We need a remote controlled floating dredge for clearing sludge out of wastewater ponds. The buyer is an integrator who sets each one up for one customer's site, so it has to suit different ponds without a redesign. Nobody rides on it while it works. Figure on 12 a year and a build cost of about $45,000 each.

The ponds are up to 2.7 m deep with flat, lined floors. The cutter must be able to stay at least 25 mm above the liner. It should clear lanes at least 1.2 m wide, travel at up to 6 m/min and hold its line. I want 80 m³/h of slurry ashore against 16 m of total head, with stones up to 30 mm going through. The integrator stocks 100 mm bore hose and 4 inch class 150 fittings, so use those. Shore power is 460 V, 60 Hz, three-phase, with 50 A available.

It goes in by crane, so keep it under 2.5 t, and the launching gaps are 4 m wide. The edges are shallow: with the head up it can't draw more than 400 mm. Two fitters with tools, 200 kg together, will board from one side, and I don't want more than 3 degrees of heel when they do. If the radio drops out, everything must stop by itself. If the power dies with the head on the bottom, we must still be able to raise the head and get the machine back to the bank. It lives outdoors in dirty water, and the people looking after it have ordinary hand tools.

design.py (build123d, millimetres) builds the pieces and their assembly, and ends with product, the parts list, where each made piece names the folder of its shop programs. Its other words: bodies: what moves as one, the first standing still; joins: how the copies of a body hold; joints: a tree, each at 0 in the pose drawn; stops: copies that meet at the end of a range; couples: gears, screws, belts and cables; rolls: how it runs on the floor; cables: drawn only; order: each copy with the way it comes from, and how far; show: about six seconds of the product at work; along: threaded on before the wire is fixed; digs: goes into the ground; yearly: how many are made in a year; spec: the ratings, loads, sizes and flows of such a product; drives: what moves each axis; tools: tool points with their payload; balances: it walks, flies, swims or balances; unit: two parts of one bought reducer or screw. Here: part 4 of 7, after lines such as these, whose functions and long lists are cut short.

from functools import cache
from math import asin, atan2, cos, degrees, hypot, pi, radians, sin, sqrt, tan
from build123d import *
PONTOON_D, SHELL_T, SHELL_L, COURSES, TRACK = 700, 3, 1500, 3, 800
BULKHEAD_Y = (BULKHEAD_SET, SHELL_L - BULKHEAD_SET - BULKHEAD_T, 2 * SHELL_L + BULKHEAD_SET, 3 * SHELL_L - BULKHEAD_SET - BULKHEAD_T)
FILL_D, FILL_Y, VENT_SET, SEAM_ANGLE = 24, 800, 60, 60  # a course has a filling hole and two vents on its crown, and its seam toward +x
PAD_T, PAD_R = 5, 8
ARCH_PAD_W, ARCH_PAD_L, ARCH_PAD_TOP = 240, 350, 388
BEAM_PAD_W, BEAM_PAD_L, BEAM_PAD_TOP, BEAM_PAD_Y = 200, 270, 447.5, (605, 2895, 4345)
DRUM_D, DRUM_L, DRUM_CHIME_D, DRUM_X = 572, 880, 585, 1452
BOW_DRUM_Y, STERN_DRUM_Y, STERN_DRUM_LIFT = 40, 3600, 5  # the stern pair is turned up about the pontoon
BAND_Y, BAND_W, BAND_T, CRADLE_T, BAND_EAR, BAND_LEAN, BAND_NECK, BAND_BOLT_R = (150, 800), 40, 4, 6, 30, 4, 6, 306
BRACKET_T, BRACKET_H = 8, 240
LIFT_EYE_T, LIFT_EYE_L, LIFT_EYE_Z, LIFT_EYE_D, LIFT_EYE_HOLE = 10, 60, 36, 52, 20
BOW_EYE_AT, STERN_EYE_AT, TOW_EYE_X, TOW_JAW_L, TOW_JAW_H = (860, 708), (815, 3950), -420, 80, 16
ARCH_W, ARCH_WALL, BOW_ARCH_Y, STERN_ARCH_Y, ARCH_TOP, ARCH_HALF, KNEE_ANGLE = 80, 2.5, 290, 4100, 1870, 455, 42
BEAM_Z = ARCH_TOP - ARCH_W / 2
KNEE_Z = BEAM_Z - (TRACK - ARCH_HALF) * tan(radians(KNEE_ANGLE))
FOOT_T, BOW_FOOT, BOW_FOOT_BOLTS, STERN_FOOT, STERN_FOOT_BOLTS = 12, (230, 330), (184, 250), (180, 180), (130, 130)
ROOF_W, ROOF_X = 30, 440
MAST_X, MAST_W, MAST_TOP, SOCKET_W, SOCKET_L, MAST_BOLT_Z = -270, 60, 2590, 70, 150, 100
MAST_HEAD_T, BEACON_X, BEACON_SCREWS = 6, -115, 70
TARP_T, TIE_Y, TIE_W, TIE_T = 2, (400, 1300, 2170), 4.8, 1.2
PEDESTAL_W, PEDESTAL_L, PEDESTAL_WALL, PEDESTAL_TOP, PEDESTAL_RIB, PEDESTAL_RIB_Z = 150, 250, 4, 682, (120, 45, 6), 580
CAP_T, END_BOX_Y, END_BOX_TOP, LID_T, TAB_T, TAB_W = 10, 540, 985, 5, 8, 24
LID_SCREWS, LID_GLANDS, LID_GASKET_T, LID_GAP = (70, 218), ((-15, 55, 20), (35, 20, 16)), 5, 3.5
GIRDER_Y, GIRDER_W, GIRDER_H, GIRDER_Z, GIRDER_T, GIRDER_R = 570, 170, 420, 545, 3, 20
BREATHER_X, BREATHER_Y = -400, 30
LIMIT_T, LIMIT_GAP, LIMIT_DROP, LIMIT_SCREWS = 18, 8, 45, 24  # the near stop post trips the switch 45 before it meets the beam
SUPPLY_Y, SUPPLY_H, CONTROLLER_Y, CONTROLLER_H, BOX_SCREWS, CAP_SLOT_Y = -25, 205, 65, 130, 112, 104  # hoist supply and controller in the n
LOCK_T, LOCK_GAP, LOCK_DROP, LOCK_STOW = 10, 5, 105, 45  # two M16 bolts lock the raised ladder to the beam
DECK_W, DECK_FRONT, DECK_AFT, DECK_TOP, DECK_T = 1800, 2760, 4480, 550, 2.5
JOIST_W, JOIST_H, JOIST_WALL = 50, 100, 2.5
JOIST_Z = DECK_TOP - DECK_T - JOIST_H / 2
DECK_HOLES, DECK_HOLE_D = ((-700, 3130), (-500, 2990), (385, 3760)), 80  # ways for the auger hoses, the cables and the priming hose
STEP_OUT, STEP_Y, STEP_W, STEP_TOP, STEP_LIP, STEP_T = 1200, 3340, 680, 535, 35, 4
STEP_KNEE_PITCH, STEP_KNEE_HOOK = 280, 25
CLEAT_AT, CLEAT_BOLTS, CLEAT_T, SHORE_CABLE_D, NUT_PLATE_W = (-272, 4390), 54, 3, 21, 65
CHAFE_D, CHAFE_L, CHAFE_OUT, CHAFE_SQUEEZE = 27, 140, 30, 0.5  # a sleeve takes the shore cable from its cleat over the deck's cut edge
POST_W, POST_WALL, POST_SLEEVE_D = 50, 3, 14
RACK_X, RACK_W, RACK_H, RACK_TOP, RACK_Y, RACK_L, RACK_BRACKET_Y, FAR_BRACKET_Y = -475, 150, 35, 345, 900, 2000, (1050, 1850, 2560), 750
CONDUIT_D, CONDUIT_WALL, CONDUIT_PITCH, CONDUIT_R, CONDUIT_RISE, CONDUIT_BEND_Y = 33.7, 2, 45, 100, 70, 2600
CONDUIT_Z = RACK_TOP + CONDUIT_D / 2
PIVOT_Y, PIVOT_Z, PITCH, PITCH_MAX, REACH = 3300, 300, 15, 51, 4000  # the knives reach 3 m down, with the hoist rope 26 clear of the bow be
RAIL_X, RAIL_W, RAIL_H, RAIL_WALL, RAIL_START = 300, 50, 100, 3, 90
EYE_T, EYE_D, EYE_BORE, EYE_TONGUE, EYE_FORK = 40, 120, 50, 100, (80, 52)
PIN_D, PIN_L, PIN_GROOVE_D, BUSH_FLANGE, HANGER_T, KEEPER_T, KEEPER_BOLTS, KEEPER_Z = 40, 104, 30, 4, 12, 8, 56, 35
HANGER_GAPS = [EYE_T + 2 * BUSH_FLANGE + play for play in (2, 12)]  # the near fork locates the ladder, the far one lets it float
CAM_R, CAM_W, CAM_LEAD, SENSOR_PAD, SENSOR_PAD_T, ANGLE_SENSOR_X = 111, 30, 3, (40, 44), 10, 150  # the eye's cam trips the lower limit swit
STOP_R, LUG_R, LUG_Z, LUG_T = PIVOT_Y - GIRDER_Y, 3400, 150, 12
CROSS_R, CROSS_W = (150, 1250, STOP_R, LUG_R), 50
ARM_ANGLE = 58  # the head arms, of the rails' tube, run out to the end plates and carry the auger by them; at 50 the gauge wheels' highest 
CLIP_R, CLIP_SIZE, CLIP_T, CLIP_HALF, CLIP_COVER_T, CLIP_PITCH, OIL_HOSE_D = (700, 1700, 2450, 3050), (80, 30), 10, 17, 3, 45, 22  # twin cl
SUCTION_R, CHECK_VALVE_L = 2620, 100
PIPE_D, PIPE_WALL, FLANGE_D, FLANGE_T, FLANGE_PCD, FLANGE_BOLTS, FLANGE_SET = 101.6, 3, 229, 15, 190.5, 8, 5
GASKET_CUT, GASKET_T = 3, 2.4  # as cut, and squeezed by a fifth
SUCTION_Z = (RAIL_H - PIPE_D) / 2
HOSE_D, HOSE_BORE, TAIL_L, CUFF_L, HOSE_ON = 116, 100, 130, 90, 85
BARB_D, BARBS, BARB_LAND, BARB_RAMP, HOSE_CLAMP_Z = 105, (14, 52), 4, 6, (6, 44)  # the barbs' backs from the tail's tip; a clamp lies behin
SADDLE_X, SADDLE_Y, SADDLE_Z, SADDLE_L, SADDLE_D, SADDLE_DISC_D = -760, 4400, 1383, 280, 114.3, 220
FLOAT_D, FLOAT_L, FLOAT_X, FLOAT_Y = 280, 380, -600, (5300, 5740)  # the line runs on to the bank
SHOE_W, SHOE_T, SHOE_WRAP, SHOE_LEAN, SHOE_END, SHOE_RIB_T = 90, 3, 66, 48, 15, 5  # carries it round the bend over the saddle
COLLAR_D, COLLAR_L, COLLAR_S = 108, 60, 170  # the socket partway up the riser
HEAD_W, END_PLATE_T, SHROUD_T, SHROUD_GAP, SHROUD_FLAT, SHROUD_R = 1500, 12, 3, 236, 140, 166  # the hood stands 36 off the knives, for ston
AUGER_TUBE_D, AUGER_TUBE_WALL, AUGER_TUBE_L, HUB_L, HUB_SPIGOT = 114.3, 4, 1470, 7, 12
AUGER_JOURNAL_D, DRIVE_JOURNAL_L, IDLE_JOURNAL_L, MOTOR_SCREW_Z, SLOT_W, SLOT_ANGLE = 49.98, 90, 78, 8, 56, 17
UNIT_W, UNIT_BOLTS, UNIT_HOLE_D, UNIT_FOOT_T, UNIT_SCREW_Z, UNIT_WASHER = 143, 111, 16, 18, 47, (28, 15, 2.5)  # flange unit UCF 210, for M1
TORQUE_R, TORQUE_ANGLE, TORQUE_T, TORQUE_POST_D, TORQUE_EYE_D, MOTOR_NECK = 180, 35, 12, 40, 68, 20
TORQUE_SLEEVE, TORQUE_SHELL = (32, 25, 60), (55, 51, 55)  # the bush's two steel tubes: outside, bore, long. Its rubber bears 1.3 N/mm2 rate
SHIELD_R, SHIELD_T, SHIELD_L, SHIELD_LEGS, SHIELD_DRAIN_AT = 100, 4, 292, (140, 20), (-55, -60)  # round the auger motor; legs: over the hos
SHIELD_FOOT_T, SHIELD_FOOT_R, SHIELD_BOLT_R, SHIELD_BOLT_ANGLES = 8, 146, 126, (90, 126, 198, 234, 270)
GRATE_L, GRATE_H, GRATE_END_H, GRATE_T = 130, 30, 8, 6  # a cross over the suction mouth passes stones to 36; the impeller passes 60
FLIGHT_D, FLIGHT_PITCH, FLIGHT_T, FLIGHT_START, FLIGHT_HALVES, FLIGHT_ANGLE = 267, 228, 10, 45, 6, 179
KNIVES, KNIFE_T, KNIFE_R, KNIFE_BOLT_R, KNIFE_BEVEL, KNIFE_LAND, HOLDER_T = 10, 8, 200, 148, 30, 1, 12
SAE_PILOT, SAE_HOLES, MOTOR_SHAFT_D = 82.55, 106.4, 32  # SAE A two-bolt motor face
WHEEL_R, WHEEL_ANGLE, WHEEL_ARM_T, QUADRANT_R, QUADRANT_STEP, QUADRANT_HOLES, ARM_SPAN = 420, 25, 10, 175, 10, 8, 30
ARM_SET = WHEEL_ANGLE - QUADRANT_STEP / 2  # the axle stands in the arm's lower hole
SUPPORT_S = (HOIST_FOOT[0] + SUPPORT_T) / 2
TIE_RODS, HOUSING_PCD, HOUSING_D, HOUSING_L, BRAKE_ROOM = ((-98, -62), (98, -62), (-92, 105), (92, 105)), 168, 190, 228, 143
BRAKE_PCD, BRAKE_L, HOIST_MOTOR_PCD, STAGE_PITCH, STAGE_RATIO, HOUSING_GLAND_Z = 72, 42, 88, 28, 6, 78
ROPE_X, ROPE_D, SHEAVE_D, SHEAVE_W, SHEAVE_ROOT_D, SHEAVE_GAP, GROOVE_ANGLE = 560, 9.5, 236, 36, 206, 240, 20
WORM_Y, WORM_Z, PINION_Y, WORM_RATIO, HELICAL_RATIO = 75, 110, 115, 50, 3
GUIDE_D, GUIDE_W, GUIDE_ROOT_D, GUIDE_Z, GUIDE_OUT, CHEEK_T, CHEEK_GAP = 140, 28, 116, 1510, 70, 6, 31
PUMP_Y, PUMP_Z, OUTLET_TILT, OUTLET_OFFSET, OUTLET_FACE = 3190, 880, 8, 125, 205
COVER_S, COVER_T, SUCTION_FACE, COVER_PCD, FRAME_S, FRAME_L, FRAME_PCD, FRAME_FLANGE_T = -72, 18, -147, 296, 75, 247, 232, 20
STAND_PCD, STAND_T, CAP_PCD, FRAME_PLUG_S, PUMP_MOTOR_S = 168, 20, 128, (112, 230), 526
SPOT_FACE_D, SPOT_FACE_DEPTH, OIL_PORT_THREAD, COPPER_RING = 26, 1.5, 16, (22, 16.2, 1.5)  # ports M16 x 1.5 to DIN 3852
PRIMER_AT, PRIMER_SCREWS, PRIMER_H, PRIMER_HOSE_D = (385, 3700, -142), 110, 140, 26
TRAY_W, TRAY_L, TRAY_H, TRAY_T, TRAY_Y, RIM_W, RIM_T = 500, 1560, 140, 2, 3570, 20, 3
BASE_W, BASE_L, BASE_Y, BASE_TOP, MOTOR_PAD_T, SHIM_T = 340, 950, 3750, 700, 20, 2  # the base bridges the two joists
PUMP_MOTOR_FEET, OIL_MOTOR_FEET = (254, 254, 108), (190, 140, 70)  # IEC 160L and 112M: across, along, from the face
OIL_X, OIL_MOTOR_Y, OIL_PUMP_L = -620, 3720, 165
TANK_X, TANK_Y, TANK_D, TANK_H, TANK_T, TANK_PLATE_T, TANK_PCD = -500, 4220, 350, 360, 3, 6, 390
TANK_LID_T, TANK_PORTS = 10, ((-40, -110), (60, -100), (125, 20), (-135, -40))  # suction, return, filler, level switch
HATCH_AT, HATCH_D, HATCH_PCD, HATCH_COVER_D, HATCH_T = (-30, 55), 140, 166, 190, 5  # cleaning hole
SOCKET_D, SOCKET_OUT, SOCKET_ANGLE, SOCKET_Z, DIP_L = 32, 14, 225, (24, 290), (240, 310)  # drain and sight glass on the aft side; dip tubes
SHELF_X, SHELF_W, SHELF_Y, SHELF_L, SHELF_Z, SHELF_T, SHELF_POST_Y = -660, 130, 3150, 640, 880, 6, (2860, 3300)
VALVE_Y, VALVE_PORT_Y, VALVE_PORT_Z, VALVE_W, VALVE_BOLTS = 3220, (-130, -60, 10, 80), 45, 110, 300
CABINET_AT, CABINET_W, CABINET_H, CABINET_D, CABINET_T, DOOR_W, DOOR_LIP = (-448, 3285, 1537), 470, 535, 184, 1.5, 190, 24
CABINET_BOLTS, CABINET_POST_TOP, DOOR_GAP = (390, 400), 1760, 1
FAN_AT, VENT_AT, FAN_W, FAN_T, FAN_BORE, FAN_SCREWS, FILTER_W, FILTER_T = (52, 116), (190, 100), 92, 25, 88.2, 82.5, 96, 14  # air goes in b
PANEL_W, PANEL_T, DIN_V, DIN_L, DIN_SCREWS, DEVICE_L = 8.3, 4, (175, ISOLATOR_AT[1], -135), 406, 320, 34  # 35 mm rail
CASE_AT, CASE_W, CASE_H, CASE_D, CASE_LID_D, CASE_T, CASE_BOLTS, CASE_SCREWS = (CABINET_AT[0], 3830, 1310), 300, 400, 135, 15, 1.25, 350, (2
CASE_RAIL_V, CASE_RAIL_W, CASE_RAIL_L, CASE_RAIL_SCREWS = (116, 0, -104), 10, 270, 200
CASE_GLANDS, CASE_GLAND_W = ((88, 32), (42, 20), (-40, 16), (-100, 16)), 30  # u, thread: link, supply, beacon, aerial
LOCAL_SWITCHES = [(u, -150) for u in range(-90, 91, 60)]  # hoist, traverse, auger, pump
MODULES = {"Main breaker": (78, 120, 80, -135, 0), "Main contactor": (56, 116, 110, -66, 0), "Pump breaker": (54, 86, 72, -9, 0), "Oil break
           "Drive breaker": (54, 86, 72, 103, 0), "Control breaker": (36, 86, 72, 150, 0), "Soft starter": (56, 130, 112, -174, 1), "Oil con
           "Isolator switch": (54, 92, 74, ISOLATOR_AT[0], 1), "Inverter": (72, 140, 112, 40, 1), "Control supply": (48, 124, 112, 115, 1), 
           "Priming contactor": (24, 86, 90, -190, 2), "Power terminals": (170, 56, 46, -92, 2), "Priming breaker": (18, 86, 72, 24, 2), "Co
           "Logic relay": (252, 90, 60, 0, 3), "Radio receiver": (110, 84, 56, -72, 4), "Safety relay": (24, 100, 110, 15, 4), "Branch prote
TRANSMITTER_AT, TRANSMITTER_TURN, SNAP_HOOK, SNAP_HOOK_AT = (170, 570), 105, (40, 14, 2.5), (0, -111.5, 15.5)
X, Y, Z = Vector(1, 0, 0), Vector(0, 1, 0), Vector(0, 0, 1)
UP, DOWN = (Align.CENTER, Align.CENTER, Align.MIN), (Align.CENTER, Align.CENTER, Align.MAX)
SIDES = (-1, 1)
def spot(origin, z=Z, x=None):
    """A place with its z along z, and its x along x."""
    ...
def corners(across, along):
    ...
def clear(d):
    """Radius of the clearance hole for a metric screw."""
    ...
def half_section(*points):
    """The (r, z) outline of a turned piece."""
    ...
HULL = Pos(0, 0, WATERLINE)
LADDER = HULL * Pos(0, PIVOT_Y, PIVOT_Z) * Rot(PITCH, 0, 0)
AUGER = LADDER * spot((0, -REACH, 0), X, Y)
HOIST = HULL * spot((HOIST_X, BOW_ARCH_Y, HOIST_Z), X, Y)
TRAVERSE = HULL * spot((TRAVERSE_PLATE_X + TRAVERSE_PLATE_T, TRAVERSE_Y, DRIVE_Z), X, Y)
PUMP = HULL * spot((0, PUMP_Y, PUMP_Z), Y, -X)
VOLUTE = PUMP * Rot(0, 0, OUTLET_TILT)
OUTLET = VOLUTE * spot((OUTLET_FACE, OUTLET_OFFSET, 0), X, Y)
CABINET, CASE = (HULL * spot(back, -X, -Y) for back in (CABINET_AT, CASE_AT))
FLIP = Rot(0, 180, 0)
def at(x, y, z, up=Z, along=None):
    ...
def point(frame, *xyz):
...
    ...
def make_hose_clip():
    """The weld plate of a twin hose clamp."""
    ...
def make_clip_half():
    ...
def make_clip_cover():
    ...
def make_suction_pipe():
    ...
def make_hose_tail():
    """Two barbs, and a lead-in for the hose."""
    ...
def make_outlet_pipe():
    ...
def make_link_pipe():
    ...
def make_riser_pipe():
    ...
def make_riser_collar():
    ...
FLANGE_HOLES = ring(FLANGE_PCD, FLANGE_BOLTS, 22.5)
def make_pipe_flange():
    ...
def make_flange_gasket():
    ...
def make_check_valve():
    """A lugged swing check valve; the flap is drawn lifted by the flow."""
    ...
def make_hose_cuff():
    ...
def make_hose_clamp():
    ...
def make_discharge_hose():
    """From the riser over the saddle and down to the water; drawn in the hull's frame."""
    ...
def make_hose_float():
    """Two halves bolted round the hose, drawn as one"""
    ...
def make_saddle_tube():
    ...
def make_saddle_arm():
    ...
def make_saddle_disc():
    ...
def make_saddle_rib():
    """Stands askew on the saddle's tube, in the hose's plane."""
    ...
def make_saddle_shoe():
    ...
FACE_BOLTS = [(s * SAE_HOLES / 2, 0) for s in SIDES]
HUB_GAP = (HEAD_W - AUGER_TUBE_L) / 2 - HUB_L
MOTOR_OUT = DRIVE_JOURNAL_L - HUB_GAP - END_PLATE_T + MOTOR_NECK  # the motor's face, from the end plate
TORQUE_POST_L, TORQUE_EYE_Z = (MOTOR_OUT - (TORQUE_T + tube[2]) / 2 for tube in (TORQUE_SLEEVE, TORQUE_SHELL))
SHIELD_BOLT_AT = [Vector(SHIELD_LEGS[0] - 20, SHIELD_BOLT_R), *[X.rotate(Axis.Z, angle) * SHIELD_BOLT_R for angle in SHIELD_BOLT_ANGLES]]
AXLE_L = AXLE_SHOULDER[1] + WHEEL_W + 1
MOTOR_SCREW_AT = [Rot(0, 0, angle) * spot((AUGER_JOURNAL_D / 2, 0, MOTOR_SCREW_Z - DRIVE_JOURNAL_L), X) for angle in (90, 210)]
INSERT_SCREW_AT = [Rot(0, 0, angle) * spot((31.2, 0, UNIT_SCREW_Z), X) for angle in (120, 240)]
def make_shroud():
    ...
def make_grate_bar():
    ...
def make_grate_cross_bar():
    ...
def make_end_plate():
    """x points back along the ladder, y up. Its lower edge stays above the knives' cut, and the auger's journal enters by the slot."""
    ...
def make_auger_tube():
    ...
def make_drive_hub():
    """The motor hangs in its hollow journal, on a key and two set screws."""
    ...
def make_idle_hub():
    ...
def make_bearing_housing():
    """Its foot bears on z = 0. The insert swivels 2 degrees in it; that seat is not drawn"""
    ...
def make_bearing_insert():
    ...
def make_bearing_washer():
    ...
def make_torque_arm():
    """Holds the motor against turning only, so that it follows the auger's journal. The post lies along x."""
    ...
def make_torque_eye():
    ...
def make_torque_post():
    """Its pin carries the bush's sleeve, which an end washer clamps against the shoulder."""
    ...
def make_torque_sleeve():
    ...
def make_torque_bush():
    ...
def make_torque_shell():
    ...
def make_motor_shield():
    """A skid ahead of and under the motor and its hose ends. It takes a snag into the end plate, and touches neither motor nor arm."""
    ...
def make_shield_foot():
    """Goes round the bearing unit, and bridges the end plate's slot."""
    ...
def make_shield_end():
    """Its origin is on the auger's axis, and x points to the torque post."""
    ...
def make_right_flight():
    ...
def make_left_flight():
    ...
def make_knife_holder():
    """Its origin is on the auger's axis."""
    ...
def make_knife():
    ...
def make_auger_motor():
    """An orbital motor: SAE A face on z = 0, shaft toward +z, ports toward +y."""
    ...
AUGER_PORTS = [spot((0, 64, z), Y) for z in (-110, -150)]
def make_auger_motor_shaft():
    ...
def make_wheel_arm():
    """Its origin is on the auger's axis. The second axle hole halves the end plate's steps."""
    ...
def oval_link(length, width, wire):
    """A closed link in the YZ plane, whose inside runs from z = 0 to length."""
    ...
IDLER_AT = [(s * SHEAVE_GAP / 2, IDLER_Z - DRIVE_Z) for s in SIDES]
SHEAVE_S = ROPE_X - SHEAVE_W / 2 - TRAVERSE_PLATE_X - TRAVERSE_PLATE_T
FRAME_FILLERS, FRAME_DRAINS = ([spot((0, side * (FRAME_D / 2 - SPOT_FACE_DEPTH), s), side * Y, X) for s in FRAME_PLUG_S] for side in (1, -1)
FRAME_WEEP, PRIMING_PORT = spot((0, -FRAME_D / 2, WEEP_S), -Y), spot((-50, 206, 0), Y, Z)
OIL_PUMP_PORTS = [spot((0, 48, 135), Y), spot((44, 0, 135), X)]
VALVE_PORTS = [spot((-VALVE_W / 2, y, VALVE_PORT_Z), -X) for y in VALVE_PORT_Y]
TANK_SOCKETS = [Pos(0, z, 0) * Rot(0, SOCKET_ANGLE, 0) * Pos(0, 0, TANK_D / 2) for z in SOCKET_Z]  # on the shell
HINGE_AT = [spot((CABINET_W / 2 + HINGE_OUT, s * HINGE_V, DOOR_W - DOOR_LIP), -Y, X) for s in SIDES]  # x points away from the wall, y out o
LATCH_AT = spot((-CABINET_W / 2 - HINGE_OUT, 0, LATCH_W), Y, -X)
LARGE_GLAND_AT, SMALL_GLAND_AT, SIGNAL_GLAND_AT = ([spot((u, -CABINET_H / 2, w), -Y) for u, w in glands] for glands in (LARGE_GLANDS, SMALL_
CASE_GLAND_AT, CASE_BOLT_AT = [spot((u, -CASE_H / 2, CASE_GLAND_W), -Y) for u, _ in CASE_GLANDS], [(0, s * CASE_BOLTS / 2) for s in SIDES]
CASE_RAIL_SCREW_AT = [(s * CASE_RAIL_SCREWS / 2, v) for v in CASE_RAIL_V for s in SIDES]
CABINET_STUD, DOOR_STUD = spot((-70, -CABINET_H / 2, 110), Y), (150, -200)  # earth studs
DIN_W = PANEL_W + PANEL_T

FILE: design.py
def make_cabinet_fan():
    """Frame and rotor are drawn as one"""
    with BuildPart() as part:
        with BuildSketch():
            RectangleRounded(FAN_W, FAN_W, 4)
            Circle(FAN_BORE / 2, mode=Mode.SUBTRACT)
            Circle(18)
            with PolarLocations(31, 7):
                Rectangle(28, 2)
        extrude(amount=FAN_T)
        with Locations(*corners(FAN_SCREWS, FAN_SCREWS)):
            Hole(clear(4))
    return part.part


def make_vent_filter():
    """Louvres that shed the rain; the mat behind them is not drawn"""
    with BuildPart() as part:
        with BuildSketch():
            RectangleRounded(FILTER_W, FILTER_W, 5)
        extrude(amount=FILTER_T)
        Hole(FAN_BORE / 2, FILTER_T - 5)
        with Locations(*[Pos(0, y, FILTER_T - 2.5) * Rot(45, 0, 0) for y in range(-27, 28, 9)]):
            Box(62, 4.5, 14, mode=Mode.SUBTRACT)
        with Locations(*corners(FAN_SCREWS, FAN_SCREWS)):
            Hole(clear(4))
    return part.part


def case_half(depth):
    """A tray with a block for a lid screw in each corner of its rim."""
    with BuildPart() as part:
        with BuildSketch():
            RectangleRounded(CASE_W, CASE_H, 2 * CASE_T)
        extrude(amount=depth)
        offset(amount=-CASE_T, openings=part.faces().sort_by(Axis.Z)[-1])
        with BuildSketch(Plane.XY.offset(depth)):
            with Locations(*corners(*CASE_SCREWS)):
                RectangleRounded(CASE_W - CASE_SCREWS[0], CASE_H - CASE_SCREWS[1], 2 * CASE_T)
        extrude(amount=-CASE_LID_D)
    return part.part


def make_control_box():
    with BuildPart() as part:
        add(case_half(CASE_D))
        with Locations((0, 0, CASE_D)), Locations(*corners(*CASE_SCREWS)):
            Hole(3, CASE_LID_D - 2)
        with Locations((0, 0, CASE_RAIL_W)), Locations(*CASE_RAIL_SCREW_AT):
            Cylinder(8, CASE_RAIL_W, align=DOWN)
            Hole(2, CASE_RAIL_W - 2)
        with Locations(*CASE_BOLT_AT):
            Hole(clear(8))
        for place, (_, d) in zip(CASE_GLAND_AT, CASE_GLANDS):
            with Locations(place):
                Hole(d / 2 + 0.15, 3)
    return part.part

def make_control_lid():
    """Its foamed-in gasket is not drawn"""
    with BuildPart() as part:
        add(case_half(CASE_LID_D))
        with Locations(*corners(*CASE_SCREWS)):
            Hole(clear(6))
        with Locations(*LOCAL_SWITCHES):
            Hole(11.15)
    return part.part


def make_module(width, height, depth):
    """Switchgear that clips on the rail, whose top is z = 0, with terminal steps above and below."""
    with BuildPart() as part:
        with Locations((0, 0, -3)):
            Box(width, height, 0.65 * depth, align=UP)
            Box(width, 0.6 * height, depth, align=UP)
        with BuildSketch(Plane.YZ):
            Polygon((0, 0), (17.5, 0), (17.5, -1), (17, -1), (17, -1.6), (17.5, -3), (0, -3), align=None)
            mirror(about=Plane.YZ)
            with Locations((-17, 0), (-20, -3)):
                Rectangle(1, 18, align=(Align.CENTER, Align.MIN))  # the catch's arm springs between these
        extrude(amount=width / 2, both=True, mode=Mode.SUBTRACT)
        with Locations((0, 0, 0.65 * depth - 3)), GridLocations(max(width / 3.5, 6), 0.8 * height, 3, 2):
            Hole(2.5, 5)
    return part.part


def panel_device(*head):
    """Its collar bears on z = 0, its M22 body and its contact block lie behind."""
    with BuildPart() as part:
        revolve(half_section((0, -DEVICE_L), (10, -DEVICE_L), (10, -14), (11, -14), (11, 0), *head), Axis.Z)
    return part.part


def make_signal_lamp():
    return panel_device((14.5, 0), (14.5, 5), (11, 11), (0, 13))


def make_stop_button():
    return panel_device((14.5, 0), (14.5, 11), (9, 11), (9, 20), (20, 20), (20, 31), (14, 37), (0, 39))


def panel_switch(d):
    with BuildPart() as part:
        add(panel_device((d / 2, 0), (d / 2, 8), (d / 2 - 5, 14), (0, 14)))
        Box(10, d - 8, 32, align=UP)
    return part.part


def make_isolator():
    """The handle only: it slides onto the switch's shaft, and locks the door unless it is off."""
    with BuildPart() as part:
        add(panel_switch(64))
        with Locations((0, 0, -20)):
            Cylinder(12, DEVICE_L, align=DOWN, mode=Mode.SUBTRACT)
            Box(8, 8, 13, align=UP, mode=Mode.SUBTRACT)
    return part.part


def make_isolator_switch():
    """With the shaft that reaches to the door."""
    with BuildPart() as part:
        add(make_module(*MODULES["Isolator switch"][:3]))
        with Locations((0, 0, 10)):
            Box(6, 6, DOOR_W - DIN_W - 27.5, align=UP)
    return part.part


def make_selector():
    return panel_switch(58)


def make_local_switch():
    return panel_switch(30)


# Radio transmitter

SMALL_KEYS = [(x, y) for x in (-31, 31) for y in (-38, -10, 18, 46, 74)]
LARGE_KEYS = [(0, y) for y in (-36, 0, 36)]


def make_transmitter_case():
    with BuildPart() as part:
        with BuildSketch():
            RectangleRounded(104, 206, 14)
        extrude(amount=40)
        fillet(part.edges().group_by(Axis.Z)[0] + part.edges().group_by(Axis.Z)[-1], 5)
        with BuildSketch(Plane.XY.offset(14)):
            with Locations((0, -102)):
                Ellipse(40, 14)
            with Locations((0, -109)):
                Circle(3, mode=Mode.SUBTRACT)
        extrude(amount=3)
        with BuildSketch(Plane.XY.offset(21)):
            RectangleRounded(106, 208, 15)
            RectangleRounded(102.4, 204.4, 13.2, mode=Mode.SUBTRACT)
        extrude(amount=1, mode=Mode.SUBTRACT)  # the seam between its halves
        with BuildSketch(Plane.XY.offset(40)):
            RectangleRounded(90, 190, 6)
        extrude(amount=-3, mode=Mode.SUBTRACT)
    return part.part


def make_transmitter_face():
    with BuildPart() as part:
        with BuildSketch():
            RectangleRounded(90, 190, 6)
        extrude(amount=1.5)
        for keys, r in ((SMALL_KEYS, 7.5), (LARGE_KEYS, 12)):
            with Locations(*keys):
                Hole(r)
    return part.part


def make_transmitter_keys():
    with BuildPart() as part:
        with BuildSketch():
            RectangleRounded(90, 190, 6)
        extrude(amount=1)
        for keys, r, height in ((SMALL_KEYS, 7.4, 5), (LARGE_KEYS, 11.9, 9)):
            with Locations(*keys):
                Cylinder(r, height, align=UP)
    return part.part


def make_snap_hook():
    """Its gate is drawn shut"""
    return oval_link(*SNAP_HOOK)


# Places of the repeated pieces

def head_side(side, turn):
    """On an end plate's outer face; z points outward, and x is turned up from the ladder's line."""
    return AUGER * Rot(0, 0, turn) * spot((0, 0, side * (HEAD_W / 2 + END_PLATE_T)), side * Z, X)


COURSE_AT = [at(s * TRACK, k * SHELL_L, 0) * Rot(0, SEAM_ANGLE, 0) for s in SIDES for k in range(COURSES)]
OUTRIGGERS = [at(s * TRACK, y, 0, Y, (s * cos(radians(lift)), 0, sin(radians(lift)))) for s in SIDES for y, lift in ((BOW_DRUM_Y, 0), (STERN_DRUM_Y, STERN_DRUM_LIFT))]
BAND_AT = [frame * Pos(DRUM_X - TRACK, 0, y) for frame in OUTRIGGERS for y in BAND_Y]
CRADLE_CENTRE, BAND_CENTRE = band_centre(CRADLE_T), band_centre(BAND_T)
ARCHES = (BOW_ARCH_Y, STERN_ARCH_Y)
KNEE_WAY = Vector(cos(radians(KNEE_ANGLE)), 0, sin(radians(KNEE_ANGLE)))
BOW_BOLT_AT = [(s * TRACK + u, BOW_ARCH_Y + v) for s in SIDES for u, v in corners(*BOW_FOOT_BOLTS)]
END_BOXES = [at(s * TRACK, END_BOX_Y, PEDESTAL_TOP + CAP_T) for s in SIDES]
LIDS = [at(s * TRACK, END_BOX_Y, END_BOX_TOP + LID_GAP) for s in SIDES]
PEDESTAL_GLAND_AT = [at(-TRACK, BEAM_PAD_Y[0], BEAM_PAD_TOP) * hole for hole in PEDESTAL_HOLES]
LID_GLAND_AT = [LIDS[0] * Pos(x, y, LID_T) for x, y, _ in LID_GLANDS]
LIMIT_X, LIMIT_Z = CROSS_W / 2 - RAIL_X + LIMIT_GAP + LIMIT_T / 2, GIRDER_Z - LIMIT_DROP
LIMIT = at(LIMIT_X + LIMIT_T / 2, GIRDER_Y, LIMIT_Z, -X, -Y)
SENSOR_PADS = [at(RAIL_X, PIVOT_Y, JOIST_Z - JOIST_H / 2, -Z, Y), LADDER * spot((ANGLE_SENSOR_X, -CROSS_R[0], RAIL_H / 2 + CROSS_W), Z, -X)]
LOWER_LIMIT, ANGLE_SENSOR = (pad * Pos(0, 0, SENSOR_PAD_T) for pad in SENSOR_PADS)
LOCK_X, LOCK_Z = RAIL_X + CROSS_W / 2 + LOCK_GAP + LOCK_T / 2, GIRDER_Z - LOCK_DROP
LIFTING_EYES = [at(s * x - LIFT_EYE_T / 2, y, z, X, Y) for (x, y), z in ((BOW_EYE_AT, PEDESTAL_TOP + CAP_T), (STERN_EYE_AT, DECK_TOP)) for s in SIDES]
TOWING_EYE = at(TOW_EYE_X - LIFT_EYE_T / 2, DECK_AFT, DECK_TOP, X, Y)
MAST_Y = STERN_ARCH_Y + (SOCKET_W - MAST_W) / 2 - MAST_SOCKET_CUT[2]  # its bolt presses it against the socket's aft wall
MAST_HEAD = at(MAST_X, MAST_Y, MAST_TOP)
CONDUIT_X = [RACK_X + k * CONDUIT_PITCH for k in (-1, 0, 1)]
CONDUIT_MOUTH = at(CONDUIT_X[0], CONDUIT_BEND_Y + CONDUIT_R, CONDUIT_Z + CONDUIT_R + CONDUIT_RISE)
KEEPERS = [at(s * (RAIL_X - gap / 2 - HANGER_T), PIVOT_Y, PIVOT_Z, -s * X, -s * Y) for s, gap in zip(SIDES, HANGER_GAPS)]
ARM_WAYS = [Vector(s * sin(radians(ARM_ANGLE)), -cos(radians(ARM_ANGLE)), 0) for s in SIDES]
HEAD_ENDS = [AUGER * Pos(0, 0, -HEAD_W / 2 - END_PLATE_T), AUGER * Pos(0, 0, HEAD_W / 2 + END_PLATE_T) * FLIP]  # z points inward
HUBS = [end * Pos(0, 0, END_PLATE_T + HUB_GAP) for end in HEAD_ENDS]
BEARING_UNITS = [head_side(s, SLOT_ANGLE + 90 * (s < 0)) for s in SIDES]  # the near grease nipple faces the shield's open side
UNIT_SEATS = [bearing * Pos(x, y, UNIT_FOOT_T) for bearing in BEARING_UNITS for x, y in corners(UNIT_BOLTS, UNIT_BOLTS)]
AUGER_MOTOR, TORQUE_POST = HEAD_ENDS[0] * Pos(0, 0, -MOTOR_OUT), head_side(-1, TORQUE_ANGLE) * Pos(TORQUE_R, 0, 0)
MOTOR_CASE, SHIELD = AUGER_MOTOR * Rot(0, 0, TORQUE_ANGLE - 90), HEAD_ENDS[0] * Rot(0, 0, TORQUE_ANGLE) * Pos(0, 0, -SHIELD_FOOT_T)  # the ports face aft, in the shield's lee
SUCTION_MOUTH = LADDER * spot((0, SHROUD_GAP - REACH, SUCTION_Z), X, Z)
INSERT_SCREWS, JOURNAL_SCREWS = [bearing * screw for bearing in BEARING_UNITS for screw in INSERT_SCREW_AT], [HUBS[0] * screw for screw in MOTOR_SCREW_AT]
WHEEL_ARMS = [head_side(s, -ARM_SET) for s in SIDES]
WHEELS = [head_side(s, -WHEEL_ANGLE) * Pos(WHEEL_R, 0, 0) * FLIP for s in SIDES]  # z points inward
FLIGHT_Z = [FLIGHT_START + k * FLIGHT_PITCH / 2 for k in range(FLIGHT_HALVES)]
KNIFE_Z = [(k + 0.5) * FLIGHT_HALVES * FLIGHT_PITCH / 2 / KNIVES for k in range(KNIVES)]
KNIFE_AT = [(s, AUGER * Pos(0, 0, s * (FLIGHT_START + z)) * Rot(0, 0, 180 + 360 * z / FLIGHT_PITCH)) for s in SIDES for z in KNIFE_Z]  # midway between the flights
INLET = LADDER * spot((0, GASKET_T - SUCTION_R, SUCTION_Z), -Y, X)
FLANGE_JOINTS = [VOLUTE * Pos(0, 0, SUCTION_FACE) * FLIP, OUTLET, INLET, INLET * Pos(0, 0, -CHECK_VALVE_L) * FLIP]
CLIPS, CLIP_Z = [LADDER * spot((RAIL_W / 2 - RAIL_X, -r, 0), X, Z) for r in CLIP_R], CLIP_T + CLIP_HALF
CONDUIT_ENDS = [*[at(x, RACK_Y, CONDUIT_Z, -Y) for x in CONDUIT_X], CONDUIT_MOUTH, *[at(x, RACK_Y + RACK_L, CONDUIT_Z, Y) for x in CONDUIT_X[1:]]]
RISER_END = spot(ELBOWS[1] + RISER, RISER_WAY, X.cross(RISER_WAY))
TAILS = [*[FLANGE_JOINTS[k] * Pos(0, 0, GASKET_T + FLANGE_SET) for k in (0, 3)], RISER_END * Pos(0, 0, -TAIL_L)]
CUFFS = [tail * Pos(0, 0, TAIL_L - HOSE_ON) for tail in TAILS]
SUPPORTS = [HOIST * Pos(0, 0, -SUPPORT_S), HOIST * Pos(0, 0, SUPPORT_S) * FLIP]
BRAKE_HOUSING, GEAR_END = SUPPORTS[0] * FLIP, HOIST * Pos(0, 0, SUPPORT_S)
BRAKE = BRAKE_HOUSING * Pos(0, 0, BRAKE_ROOM) * FLIP
HOIST_MOTOR = HOIST * Pos(0, 0, -SUPPORT_S - HOUSING_L)
STAGES = [HOIST * Pos(0, 0, SUPPORT_S + 6 + k * STAGE_PITCH) for k in range(3)]
IDLERS = [TRAVERSE * Pos(u, v, SHEAVE_S) for u, v in IDLER_AT]
WORM = TRAVERSE * spot((0, WORM_Y, WORM_Z), X)
TRAVERSE_MOTOR = TRAVERSE * spot((136, PINION_Y, WORM_Z), -X, Z)
GUIDES = [at(ROPE_X, y + s * ARCH_W / 2, GUIDE_Z, s * X, s * Y) for s, y in zip(SIDES, ARCHES)]
GUIDE_HALF = CHEEK_GAP / 2 + CHEEK_T
WASHERS = [*[wheel * Pos(0, 0, AXLE_L) for wheel in WHEELS], *[guide * Pos(GUIDE_OUT, 0, GUIDE_HALF) for guide in GUIDES], TRAVERSE * Pos(0, 0, SHEAVE_S) * FLIP, PUMP * Pos(0, 0, -4) * FLIP,
           TORQUE_POST * Pos(0, 0, TORQUE_POST_L + TORQUE_SLEEVE[2])]
PRIMER, PRIMING_VALVE = at(*PRIMER_AT) * Pos(0, 0, SHELF_T), VOLUTE * PRIMING_PORT
OIL_PORTS = [PUMP * port for port in FRAME_FILLERS + FRAME_DRAINS]
SEAL_OILER, FRAME_BREATHER, SEAL_DRAIN, LEVEL_GAUGE = (port * Pos(0, 0, COPPER_RING[2]) for port in OIL_PORTS)
RIM_Z = DECK_TOP + TRAY_H + RIM_T / 2
PUMP_MOTOR = at(0, PUMP_Y + PUMP_MOTOR_S, PUMP_Z, -Y, X)
PUMP_FEET_Y = PUMP_Y + PUMP_MOTOR_S + PUMP_MOTOR_FEET[2] + PUMP_MOTOR_FEET[1] / 2
OIL_MOTOR = at(OIL_X, OIL_MOTOR_Y, DECK_TOP + MOTOR_PAD_T + 112, Y, -X)
OIL_FEET_Y = OIL_MOTOR_Y - OIL_MOTOR_FEET[2] - OIL_MOTOR_FEET[1] / 2
TANK = at(TANK_X, TANK_Y, DECK_TOP + TANK_PLATE_T, -Y, X)
TANK_LID = at(TANK_X, TANK_Y, DECK_TOP + TANK_PLATE_T + TANK_H)
TANK_PORT_AT = [TANK_LID * Pos(x, y, TANK_LID_T) for x, y in TANK_PORTS]
SOCKETS, HATCH = [TANK * socket * Pos(0, 0, SOCKET_OUT) for socket in TANK_SOCKETS], TANK_LID * Pos(*HATCH_AT, TANK_LID_T)
VALVE = at(SHELF_X, VALVE_Y, SHELF_Z + SHELF_T)
FITTINGS = [*[VALVE * port for port in VALVE_PORTS], *[OIL_MOTOR * port for port in OIL_PUMP_PORTS], *[MOTOR_CASE * port for port in AUGER_PORTS]]
PRESSURE_PORTS = FITTINGS[:4] + FITTINGS[5:]
DOOR, HINGES, LATCH = CABINET * Pos(0, 0, DOOR_W), [CABINET * place for place in HINGE_AT], CABINET * LATCH_AT
EARTH_STUDS = [CABINET * CABINET_STUD, DOOR * Pos(*DOOR_STUD, 0) * FLIP]
RAILS = [*[CABINET * Pos(0, v, DIN_W) for v in DIN_V], *[CASE * Pos(0, v, CASE_RAIL_W) for v in CASE_RAIL_V]]
MODULE_AT = {name: RAILS[rail] * Pos(u, 0, 7.5) for name, (*_, u, rail) in MODULES.items()}
CASE_LID, CASE_ENTRIES = CASE * Pos(0, 0, CASE_D + CASE_LID_D), [CASE * gland for gland in CASE_GLAND_AT]
POST_BOLTS = [frame * Pos(u, v, -POST_W) for frame, bolts in ((CABINET, corners(*CABINET_BOLTS)), (CASE, CASE_BOLT_AT)) for u, v in bolts]
LARGE_ENTRIES, SMALL_ENTRIES, SIGNAL_ENTRIES = ([*[(CABINET * gland, CABINET_T) for gland in glands], *[(entry, CASE_T) for entry, (_, size) in zip(CASE_ENTRIES, CASE_GLANDS) if size == d]]
                                                for glands, d in ((LARGE_GLAND_AT, 32), (SMALL_GLAND_AT, 20), (SIGNAL_GLAND_AT, 16)))  # place, wall
TRANSMITTER = at(*TRANSMITTER_AT, GIRDER_Z + GIRDER_H) * Rot(0, 0, TRANSMITTER_TURN)
LANYARD = TRANSMITTER * spot(SNAP_HOOK_AT, -Y, X)


def copies(piece, places):
    return [place * piece for place in places]


def inside_wall(entries):
    """The places of the glands' nuts."""
    return [entry * Pos(0, 0, -wall) * FLIP for entry, wall in entries]


def module(name):
    return MODULE_AT[name] * make_module(*MODULES[name][:3])


if __name__ == "__main__":
    assembly = Compound(children=[
        *copies(make_pontoon_shell(), COURSE_AT),  # Pontoon shell
        *copies(make_bulkhead(), [at(s * TRACK, y, 0, Y) for s in SIDES for y in BULKHEAD_Y]),  # Bulkhead
        *copies(make_foam(), COURSE_AT),  # Foam fill
        *copies(make_fill_plug(), [course * hole for course in COURSE_AT for hole in CROWN_HOLES]),  # Fill plug
        *copies(make_arch_pad(), [at(s * TRACK, BOW_ARCH_Y, ARCH_PAD_TOP, -Z, X) for s in SIDES]),  # Arch pad
        *copies(make_beam_pad(), [at(s * TRACK, y, BEAM_PAD_TOP, -Z, X) for s in SIDES for y in BEAM_PAD_Y]),  # Beam pad
        *copies(make_drum(), [frame * Pos(DRUM_X - TRACK, 0, 0) for frame in OUTRIGGERS]),  # Outrigger drum
        *copies(make_drum_bracket(), [frame * Pos(0, 0, y - BRACKET_T / 2) for frame in OUTRIGGERS for y in BAND_Y]),  # Drum bracket
        *copies(make_drum_cradle(), [band * spot((0, 0, 0), -X, Y) * Pos(-CRADLE_CENTRE.X, 0, -CRADLE_CENTRE.Y) for band in BAND_AT]),  # Drum cradle
        *copies(make_drum_band(), [band * spot((0, 0, 0), X, Y) * Pos(-BAND_CENTRE.X, 0, -BAND_CENTRE.Y) for band in BAND_AT]),  # Drum band
        *copies(make_hex_bolt(6, 25), [band * spot((BAND_T - BAND_CENTRE.Y, s * BAND_BOLT_R, 0), X) for band in BAND_AT for s in SIDES]),  # Band bolt

        *copies(make_bow_foot(), [at(s * TRACK, BOW_ARCH_Y, ARCH_PAD_TOP) for s in SIDES]),  # Bow foot
        *copies(make_stern_foot(), [at(s * TRACK, STERN_ARCH_Y, DECK_TOP) for s in SIDES]),  # Stern foot
        *copies(make_bow_leg(), [at(s * TRACK, BOW_ARCH_Y, ARCH_PAD_TOP + FOOT_T, Z, s * X) for s in SIDES]),  # Bow leg
        *copies(make_stern_leg(), [at(s * TRACK, STERN_ARCH_Y, DECK_TOP + FOOT_T, Z, s * X) for s in SIDES]),  # Stern leg
        *copies(make_arch_knee(), [at(s * TRACK, y, KNEE_Z, (-s * KNEE_WAY.X, 0, KNEE_WAY.Z), (s * KNEE_WAY.Z, 0, KNEE_WAY.X)) for y in ARCHES for s in SIDES]),  # Arch knee
        *copies(make_arch_beam(), [at(-ARCH_HALF, y, BEAM_Z, X, Z) for y in ARCHES]),  # Arch beam
        *copies(make_hex_bolt(16, 35), [at(x, y, ARCH_PAD_TOP + FOOT_T) for x, y in BOW_BOLT_AT]),  # Bow bolt
        *copies(make_hex_bolt(16, 40), [at(x, y, DECK_TOP + FOOT_T) for x, y in STERN_BOLT_AT]),  # Stern bolt
        *copies(make_nut(16), [at(x, y, ARCH_PAD_TOP - PAD_T, -Z) for x, y in BOW_BOLT_AT]),  # Pad nut
        *copies(make_nut(16), [at(x, y, DECK_TOP - DECK_T - BRACKET_T, -Z) for x, y in STERN_BOLT_AT]),  # Foot nut
        *copies(make_roof_rail(), [at(s * ROOF_X, BOW_ARCH_Y - ARCH_W / 2, ARCH_TOP + ROOF_W / 2, Y, X) for s in SIDES]),  # Roof rail
        at(0, 0, ARCH_TOP + ROOF_W) * make_tarpaulin(),  # Tarpaulin-1
        *copies(make_tarpaulin_tie(), [at(s * ROOF_X, y, ARCH_TOP + ROOF_W) for s in SIDES for y in TIE_Y]),  # Tarpaulin tie
        at(MAST_X, STERN_ARCH_Y, ARCH_TOP) * make_mast_socket(),  # Mast socket-1
        at(MAST_X, MAST_Y, ARCH_TOP) * make_mast(),  # Mast-1
        MAST_HEAD * make_mast_head(),  # Mast head-1
        at(MAST_X, MAST_Y - MAST_W / 2 - 20, ARCH_TOP + MAST_BOLT_Z, -Y) * make_hex_bolt(10, 20),  # Mast bolt-1
        at(MAST_X, STERN_ARCH_Y - SOCKET_W / 2, ARCH_TOP + MAST_BOLT_Z, -Y) * make_nut(10),  # Mast nut-1
        MAST_HEAD * Pos(BEACON_X, 0, MAST_HEAD_T) * make_beacon(),  # Beacon-1
        *copies(make_cap_screw(6, 20), [MAST_HEAD * Pos(BEACON_X + s * BEACON_SCREWS / 2, 0, 0) * FLIP for s in SIDES]),  # Beacon screw

        *copies(make_pedestal(), [at(s * TRACK, BEAM_PAD_Y[0], BEAM_PAD_TOP) for s in SIDES]),  # Pedestal
        *copies(make_pedestal_cap(), [box * Pos(0, 0, -CAP_T) for box in END_BOXES]),  # Pedestal cap
        *copies(make_pedestal_rib(), [at(s * TRACK, BEAM_PAD_Y[0] - PEDESTAL_L / 2, PEDESTAL_RIB_Z) for s in SIDES]),  # Pedestal rib
        *copies(make_lifting_eye(), LIFTING_EYES),  # Lifting eye
        TOWING_EYE * make_towing_eye(),  # Towing eye-1
        *copies(make_end_box(), END_BOXES),  # End box
        *copies(make_lid_tab(), [lid * Pos(0, s * LID_SCREWS[1] / 2, -LID_GAP - TAB_T) for lid in LIDS for s in SIDES]),  # Lid tab
        *copies(make_lid_gasket(), [lid * Pos(0, 0, -LID_GASKET_T) for lid in LIDS]),  # Lid gasket
        LIDS[0] * make_hoist_lid(),  # Hoist lid-1
        LIDS[1] * make_locker_lid(),  # Locker lid-1
        *copies(make_cap_screw(6, 16), [lid * Pos(x, y, LID_T) for lid in LIDS for x, y in corners(*LID_SCREWS)]),  # Lid screw
        *copies(make_girder_half(), [at(0, GIRDER_Y + s * GIRDER_W / 2, GIRDER_Z + GIRDER_H / 2, -s * Y, -s * Z) for s in SIDES]),  # Girder half
        at(BREATHER_X, GIRDER_Y - BREATHER_Y, GIRDER_Z + GIRDER_H) * make_breather(),  # Breather-1
        LIMIT * Pos(0, 0, -BRACKET_T) * make_limit_bracket(),  # Limit bracket-1
        *copies(make_sensor_pad(), SENSOR_PADS),  # Sensor pad
        *copies(make_limit_switch(), [LIMIT, LOWER_LIMIT]),  # Limit switch
        ANGLE_SENSOR * make_angle_sensor(),  # Angle sensor-1
        *copies(make_cap_screw(5, 20), [sensor * Pos(0, s * LIMIT_SCREWS / 2, LIMIT_T - 6) for sensor in (LIMIT, LOWER_LIMIT, ANGLE_SENSOR) for s in SIDES]),  # Limit screw
        *copies(make_lock_lug(), [at(s * LOCK_X - LOCK_T / 2, GIRDER_Y, LOCK_Z, X, Y) for s in SIDES]),  # Lock lug
        *copies(make_hex_bolt(16, 50), [at(s * (LOCK_X + LOCK_T / 2), GIRDER_Y + LOCK_STOW, LOCK_Z, s * X) for s in SIDES]),  # Lock bolt
        END_BOXES[0] * Pos(0, SUPPLY_Y, 0) * make_hoist_supply(),  # Hoist supply-1
        END_BOXES[0] * Pos(0, CONTROLLER_Y, 0) * make_hoist_controller(),  # Hoist controller-1
        *copies(make_cap_screw(6, 12), [END_BOXES[0] * Pos(x, y, 4) for x, y in BOX_SCREW_AT]),  # Supply screw

        *copies(make_deck_rail(), [at(s * TRACK, DECK_FRONT + JOIST_W, JOIST_Z, Y, X) for s in SIDES]),  # Deck rail
        *copies(make_deck_beam(), [at(-DECK_BEAM_CUT[3] / 2, y, JOIST_Z, X, Y) for y in (DECK_FRONT + JOIST_W / 2, DECK_AFT - JOIST_W / 2)]),  # Deck beam
        *copies(make_deck_joist(), [at(JOIST_W / 2 - TRACK, y, JOIST_Z, X, Y) for y in (PIVOT_Y, STERN_ARCH_Y)]),  # Deck joist
        at(CABINET_AT[0] + POST_W / 2, DECK_FRONT + JOIST_W, DECK_TOP - DECK_T - POST_W / 2, Y, X) * make_fore_stringer(),  # Fore stringer-1
        at(CABINET_AT[0] + POST_W / 2, PIVOT_Y + JOIST_W / 2, DECK_TOP - DECK_T - POST_W / 2, Y, X) * make_aft_stringer(),  # Aft stringer-1
        *copies(make_nut_plate(), [at(s * TRACK, STERN_ARCH_Y, DECK_TOP - DECK_T - BRACKET_T) * Rot(0, 0, 90 * k) for s in SIDES for k in range(4)]),  # Nut plate
        at(0, 0, DECK_TOP - DECK_T) * make_deck_plate(),  # Deck plate-1
        *copies(make_deck_grommet(), [at(x, y, DECK_TOP) for x, y in DECK_HOLES]),  # Deck grommet
        at(CLEAT_AT[0], DECK_AFT + CHAFE_OUT, DECK_TOP + CHAFE_D / 2, -Y) * make_chafe_sleeve(),  # Chafe sleeve-1
        at(*CLEAT_AT, DECK_TOP) * make_cable_cleat(),  # Cable cleat-1
        *copies(make_hex_bolt(8, 16), [at(x, y, DECK_TOP + CLEAT_T) for x, y in CLEAT_BOLT_AT]),  # Cleat bolt
        *copies(make_insert_nut(8), [at(x, y, DECK_TOP - DECK_T, -Z) for x, y in CLEAT_BOLT_AT]),  # Cleat nut
        at(STEP_L / 2 - STEP_OUT, STEP_Y, STEP_TOP, -Z, Y) * make_step(),  # Step-1
        *copies(make_step_knee(), [at(0, STEP_Y + k * STEP_KNEE_PITCH + STEP_T / 2, 0, -Y, X) for k in (-1, 0, 1)]),  # Step knee
        *copies(make_cabinet_post(), [at(CABINET_AT[0] + POST_W / 2, CABINET_AT[1] + s * CABINET_BOLTS[0] / 2, DECK_TOP, Z, Y) for s in SIDES]),  # Cabinet post
        at(CASE_AT[0] + POST_W / 2, CASE_AT[1], DECK_TOP, Z, Y) * make_control_post(),  # Control post-1
        *copies(make_post_sleeve(), POST_BOLTS),  # Post sleeve
        *copies(make_shelf_post(), [at(SHELF_X, y, DECK_TOP) for y in SHELF_POST_Y]),  # Shelf post
        at(SHELF_X, SHELF_Y, SHELF_Z) * make_valve_shelf(),  # Valve shelf-1
        *copies(make_rack_bracket(), [*[at(0, y, 0, -Y, X) for y in RACK_BRACKET_Y], at(0, FAR_BRACKET_Y, 0, Y, -X)]),  # Rack bracket
        at(RACK_X, RACK_Y + RACK_L / 2, RACK_TOP, -Z, X) * make_rack(),  # Rack-1
        at(CONDUIT_X[0], RACK_Y, CONDUIT_Z) * make_bent_conduit(),  # Bent conduit-1
        *copies(make_conduit(), [at(x, RACK_Y, CONDUIT_Z, Y) for x in CONDUIT_X[1:]]),  # Conduit
        *copies(make_conduit_clamp(), [at(RACK_X, y, RACK_TOP, -Y, X) for y in RACK_BRACKET_Y]),  # Conduit clamp

        *copies(make_hanger(), [at(s * RAIL_X + x, PIVOT_Y, PIVOT_Z, X, Y) for s, gap in zip(SIDES, HANGER_GAPS) for x in (-gap / 2 - HANGER_T, gap / 2)]),  # Hanger
        *copies(make_pivot_pin(), [keeper * FLIP for keeper in KEEPERS]),  # Pivot pin
        *copies(make_keeper(), [keeper * Pos(0, KEEPER_Z, 0) for keeper in KEEPERS]),  # Keeper
        *copies(make_hex_bolt(10, 20), [keeper * Pos(s * KEEPER_BOLTS / 2, KEEPER_Z, KEEPER_T) for keeper in KEEPERS for s in SIDES]),  # Keeper bolt
        *copies(make_pivot_eye(), [LADDER * spot((s * RAIL_X - EYE_T / 2, 0, 0), X, Y) for s in SIDES]),  # Pivot eye
        *copies(make_pivot_bush(), [LADDER * spot((s * RAIL_X + k * EYE_T / 2, 0, 0), -k * X) for s in SIDES for k in SIDES]),  # Pivot bush
        *copies(make_ladder_rail(), [LADDER * spot((s * RAIL_X, -RAIL_START, 0), -Y, X) for s in SIDES]),  # Ladder rail
        *copies(make_cross_tube(), [LADDER * spot((-RAIL_X - RAIL_W / 2, -r, (RAIL_H + CROSS_W) / 2), X, Y) for r in CROSS_R]),  # Cross tube
        *copies(make_stop_post(), [LADDER * spot((s * RAIL_X, -STOP_R, RAIL_H / 2 + CROSS_W), Z, -s * Y) for s in SIDES]),  # Stop post
        *copies(make_head_arm(), [LADDER * spot((s * (RAIL_X + RAIL_W / 2), -ARM_R, 0), arm, arm.rotate(Axis.Z, 90 * s)) for s, arm in zip(SIDES, ARM_WAYS)]),  # Head arm
        LADDER * spot((-LUG_T / 2, -LUG_R, LUG_Z), X, Y) * make_hoist_lug(),  # Hoist lug-1
        *copies(make_hose_clip(), CLIPS),  # Hose clip
        *copies(make_clip_half(), [clip * half for half in (Pos(0, 0, CLIP_T), Pos(0, 0, CLIP_Z + CLIP_HALF) * FLIP) for clip in CLIPS]),  # Clip half
        *copies(make_clip_cover(), [clip * Pos(0, 0, CLIP_Z + CLIP_HALF) for clip in CLIPS]),  # Clip cover
        *copies(make_hex_bolt(8, 45), [clip * Pos(0, 0, CLIP_Z + CLIP_HALF + CLIP_COVER_T) for clip in CLIPS]),  # Clip bolt
        *copies(make_cable_bush(), CONDUIT_ENDS),  # Cable bush
        INLET * Pos(0, 0, GASKET_T + FLANGE_SET) * make_suction_pipe(),  # Suction pipe-1
        INLET * Pos(0, 0, -CHECK_VALVE_L) * make_check_valve(),  # Check valve-1
        *copies(make_flange_gasket(), [joint * Pos(0, 0, (GASKET_T - GASKET_CUT) / 2) for joint in FLANGE_JOINTS]),  # Flange gasket
        *copies(make_pipe_flange(), [joint * Pos(0, 0, GASKET_T) for joint in FLANGE_JOINTS]),  # Pipe flange
        *copies(make_hex_bolt(16, 35), [joint * Pos(x, y, GASKET_T + FLANGE_T) for joint in FLANGE_JOINTS for x, y in FLANGE_HOLES]),  # Flange bolt
        *copies(make_hose_tail(), TAILS[:2]),  # Hose tail
        TAILS[2] * make_hose_tail(),  # Riser tail-1
        *copies(make_hose_cuff(), CUFFS[:2]),  # Suction hose end
        *copies(make_hose_clamp(), [cuff * Pos(0, 0, z) for cuff in CUFFS for z in HOSE_CLAMP_Z]),  # Hose clamp
        mitred(point(OUTLET, 0, 0, GASKET_T + FLANGE_SET), OUTLET_WAY, -LINK_WAY) * make_outlet_pipe(),  # Outlet pipe-1
        LINK_PIPE * make_link_pipe(),  # Link pipe-1
        mitred(ELBOWS[1], RISER_WAY, LINK_WAY) * make_riser_pipe(),  # Riser pipe-1
        spot(ELBOWS[1] + RISER_WAY * COLLAR_S, RISER_WAY) * make_riser_collar(),  # Riser collar-1
        HULL * make_discharge_hose(),  # Discharge hose-1
        *copies(make_hose_float(), [at(FLOAT_X, y, 0, Y) for y in FLOAT_Y]),  # Hose float
        at(-TRACK, STERN_ARCH_Y + ARCH_W / 2, SADDLE_Z, Y, X) * make_saddle_arm(),  # Saddle arm-1
        at(SADDLE_X - SADDLE_L / 2, SADDLE_Y, SADDLE_Z, X) * make_saddle_tube(),  # Saddle tube-1
        *copies(make_saddle_disc(), [at(SADDLE_X + s * SADDLE_L / 2, SADDLE_Y, SADDLE_Z, s * X) for s in SIDES]),  # Saddle disc
        HULL * SHOE * Pos(0, 0, -SHOE_RIB_T / 2) * make_saddle_rib(),  # Saddle rib-1
        HULL * SHOE * Rot(0, 0, -SHOE_WRAP / 2) * spot((SHOE_R, -SHOE_END / 2, 0), X, Y) * make_saddle_shoe(),  # Saddle shoe-1

        LADDER * spot((0, -BACK_R, 0), -Y, Z) * make_shroud(),  # Shroud-1
        SUCTION_MOUTH * Pos(0, 0, -GRATE_T / 2) * make_grate_bar(),  # Grate bar-1
        SUCTION_MOUTH * Rot(0, 90, 0) * Pos(0, 0, -GRATE_T / 2) * make_grate_cross_bar(),  # Grate cross bar-1
        *copies(make_end_plate(), [HEAD_ENDS[0], AUGER * Pos(0, 0, HEAD_W / 2)]),  # End plate
        AUGER * Pos(0, 0, -AUGER_TUBE_L / 2) * make_auger_tube(),  # Auger tube-1
        HUBS[0] * make_drive_hub(),  # Drive hub-1
        HUBS[1] * make_idle_hub(),  # Idle hub-1
        *copies(make_right_flight(), [AUGER * Pos(0, 0, z) * Rot(0, 0, 180 * k) for k, z in enumerate(FLIGHT_Z)]),  # Right flight
        *copies(make_left_flight(), [AUGER * Pos(0, 0, -z - FLIGHT_PITCH * FLIGHT_ANGLE / 360) * Rot(0, 0, 180 * k + FLIGHT_ANGLE) for k, z in enumerate(FLIGHT_Z)]),  # Left flight
        *copies(make_knife_holder(), [place * Pos(0, 0, -HOLDER_T * (s > 0)) for s, place in KNIFE_AT]),  # Knife holder
        *copies(make_knife(), [place * Pos(0, 0, -KNIFE_T * (s < 0)) for s, place in KNIFE_AT]),  # Knife
        *copies(make_hex_bolt(12, 40), [place * spot((KNIFE_BOLT_R, 0, s * KNIFE_T), s * Z) for s, place in KNIFE_AT]),  # Knife bolt
        *copies(make_insert_nut(12), [place * spot((KNIFE_BOLT_R, 0, -s * HOLDER_T), -s * Z) for s, place in KNIFE_AT]),  # Knife nut
        MOTOR_CASE * make_auger_motor(),  # Auger motor-1
        AUGER_MOTOR * make_auger_motor_shaft(),  # Auger motor shaft-1
        *copies(make_hex_bolt(12, 30), [MOTOR_CASE * Pos(x, y, -18) * FLIP for x, y in FACE_BOLTS]),  # Auger motor bolt
        *copies(make_set_screw(8, 8), [screw * Pos(0, 0, 8 + (MOTOR_SHAFT_D - AUGER_JOURNAL_D) / 2) for screw in JOURNAL_SCREWS]),  # Journal screw
        AUGER_MOTOR * Rot(0, 0, TORQUE_ANGLE) * make_torque_arm(),  # Torque arm-1
        TORQUE_POST * make_torque_post(),  # Torque post-1
        TORQUE_POST * Pos(0, 0, TORQUE_POST_L) * make_torque_sleeve(),  # Torque sleeve-1
        TORQUE_POST * Pos(0, 0, TORQUE_EYE_Z) * make_torque_bush(),  # Torque bush-1
        TORQUE_POST * Pos(0, 0, TORQUE_EYE_Z) * make_torque_shell(),  # Torque shell-1
        TORQUE_POST * Pos(0, 0, TORQUE_EYE_Z) * make_torque_eye(),  # Torque eye-1
        SHIELD * make_shield_foot(),  # Shield foot-1
        SHIELD * spot((SHIELD_LEGS[0] / 2, SHIELD_R + SHIELD_T, -SHIELD_L / 2), -Y, -X) * make_motor_shield(),  # Motor shield-1
        SHIELD * Pos(0, 0, -SHIELD_L - SHIELD_T) * make_shield_end(),  # Shield end-1
        *copies(make_hex_bolt(12, 20), [SHIELD * Pos(bolt) * FLIP for bolt in SHIELD_BOLT_AT]),  # Shield bolt
        *copies(make_bearing_housing(), BEARING_UNITS),  # Bearing housing
        *copies(make_bearing_insert(), BEARING_UNITS),  # Bearing insert
        *copies(make_set_screw(8, 8), [screw * Pos(0, 0, 1.8) for screw in INSERT_SCREWS]),  # Insert screw
        *copies(make_bearing_washer(), UNIT_SEATS),  # Bearing washer
        *copies(make_hex_bolt(14, 35), [seat * Pos(0, 0, UNIT_WASHER[2]) for seat in UNIT_SEATS]),  # Bearing bolt
        *copies(make_wheel_arm(), [AUGER * Rot(0, 0, -ARM_SET) * Pos(0, 0, s * (HEAD_W / 2 + END_PLATE_T) - WHEEL_ARM_T * (s < 0)) for s in SIDES]),  # Wheel arm
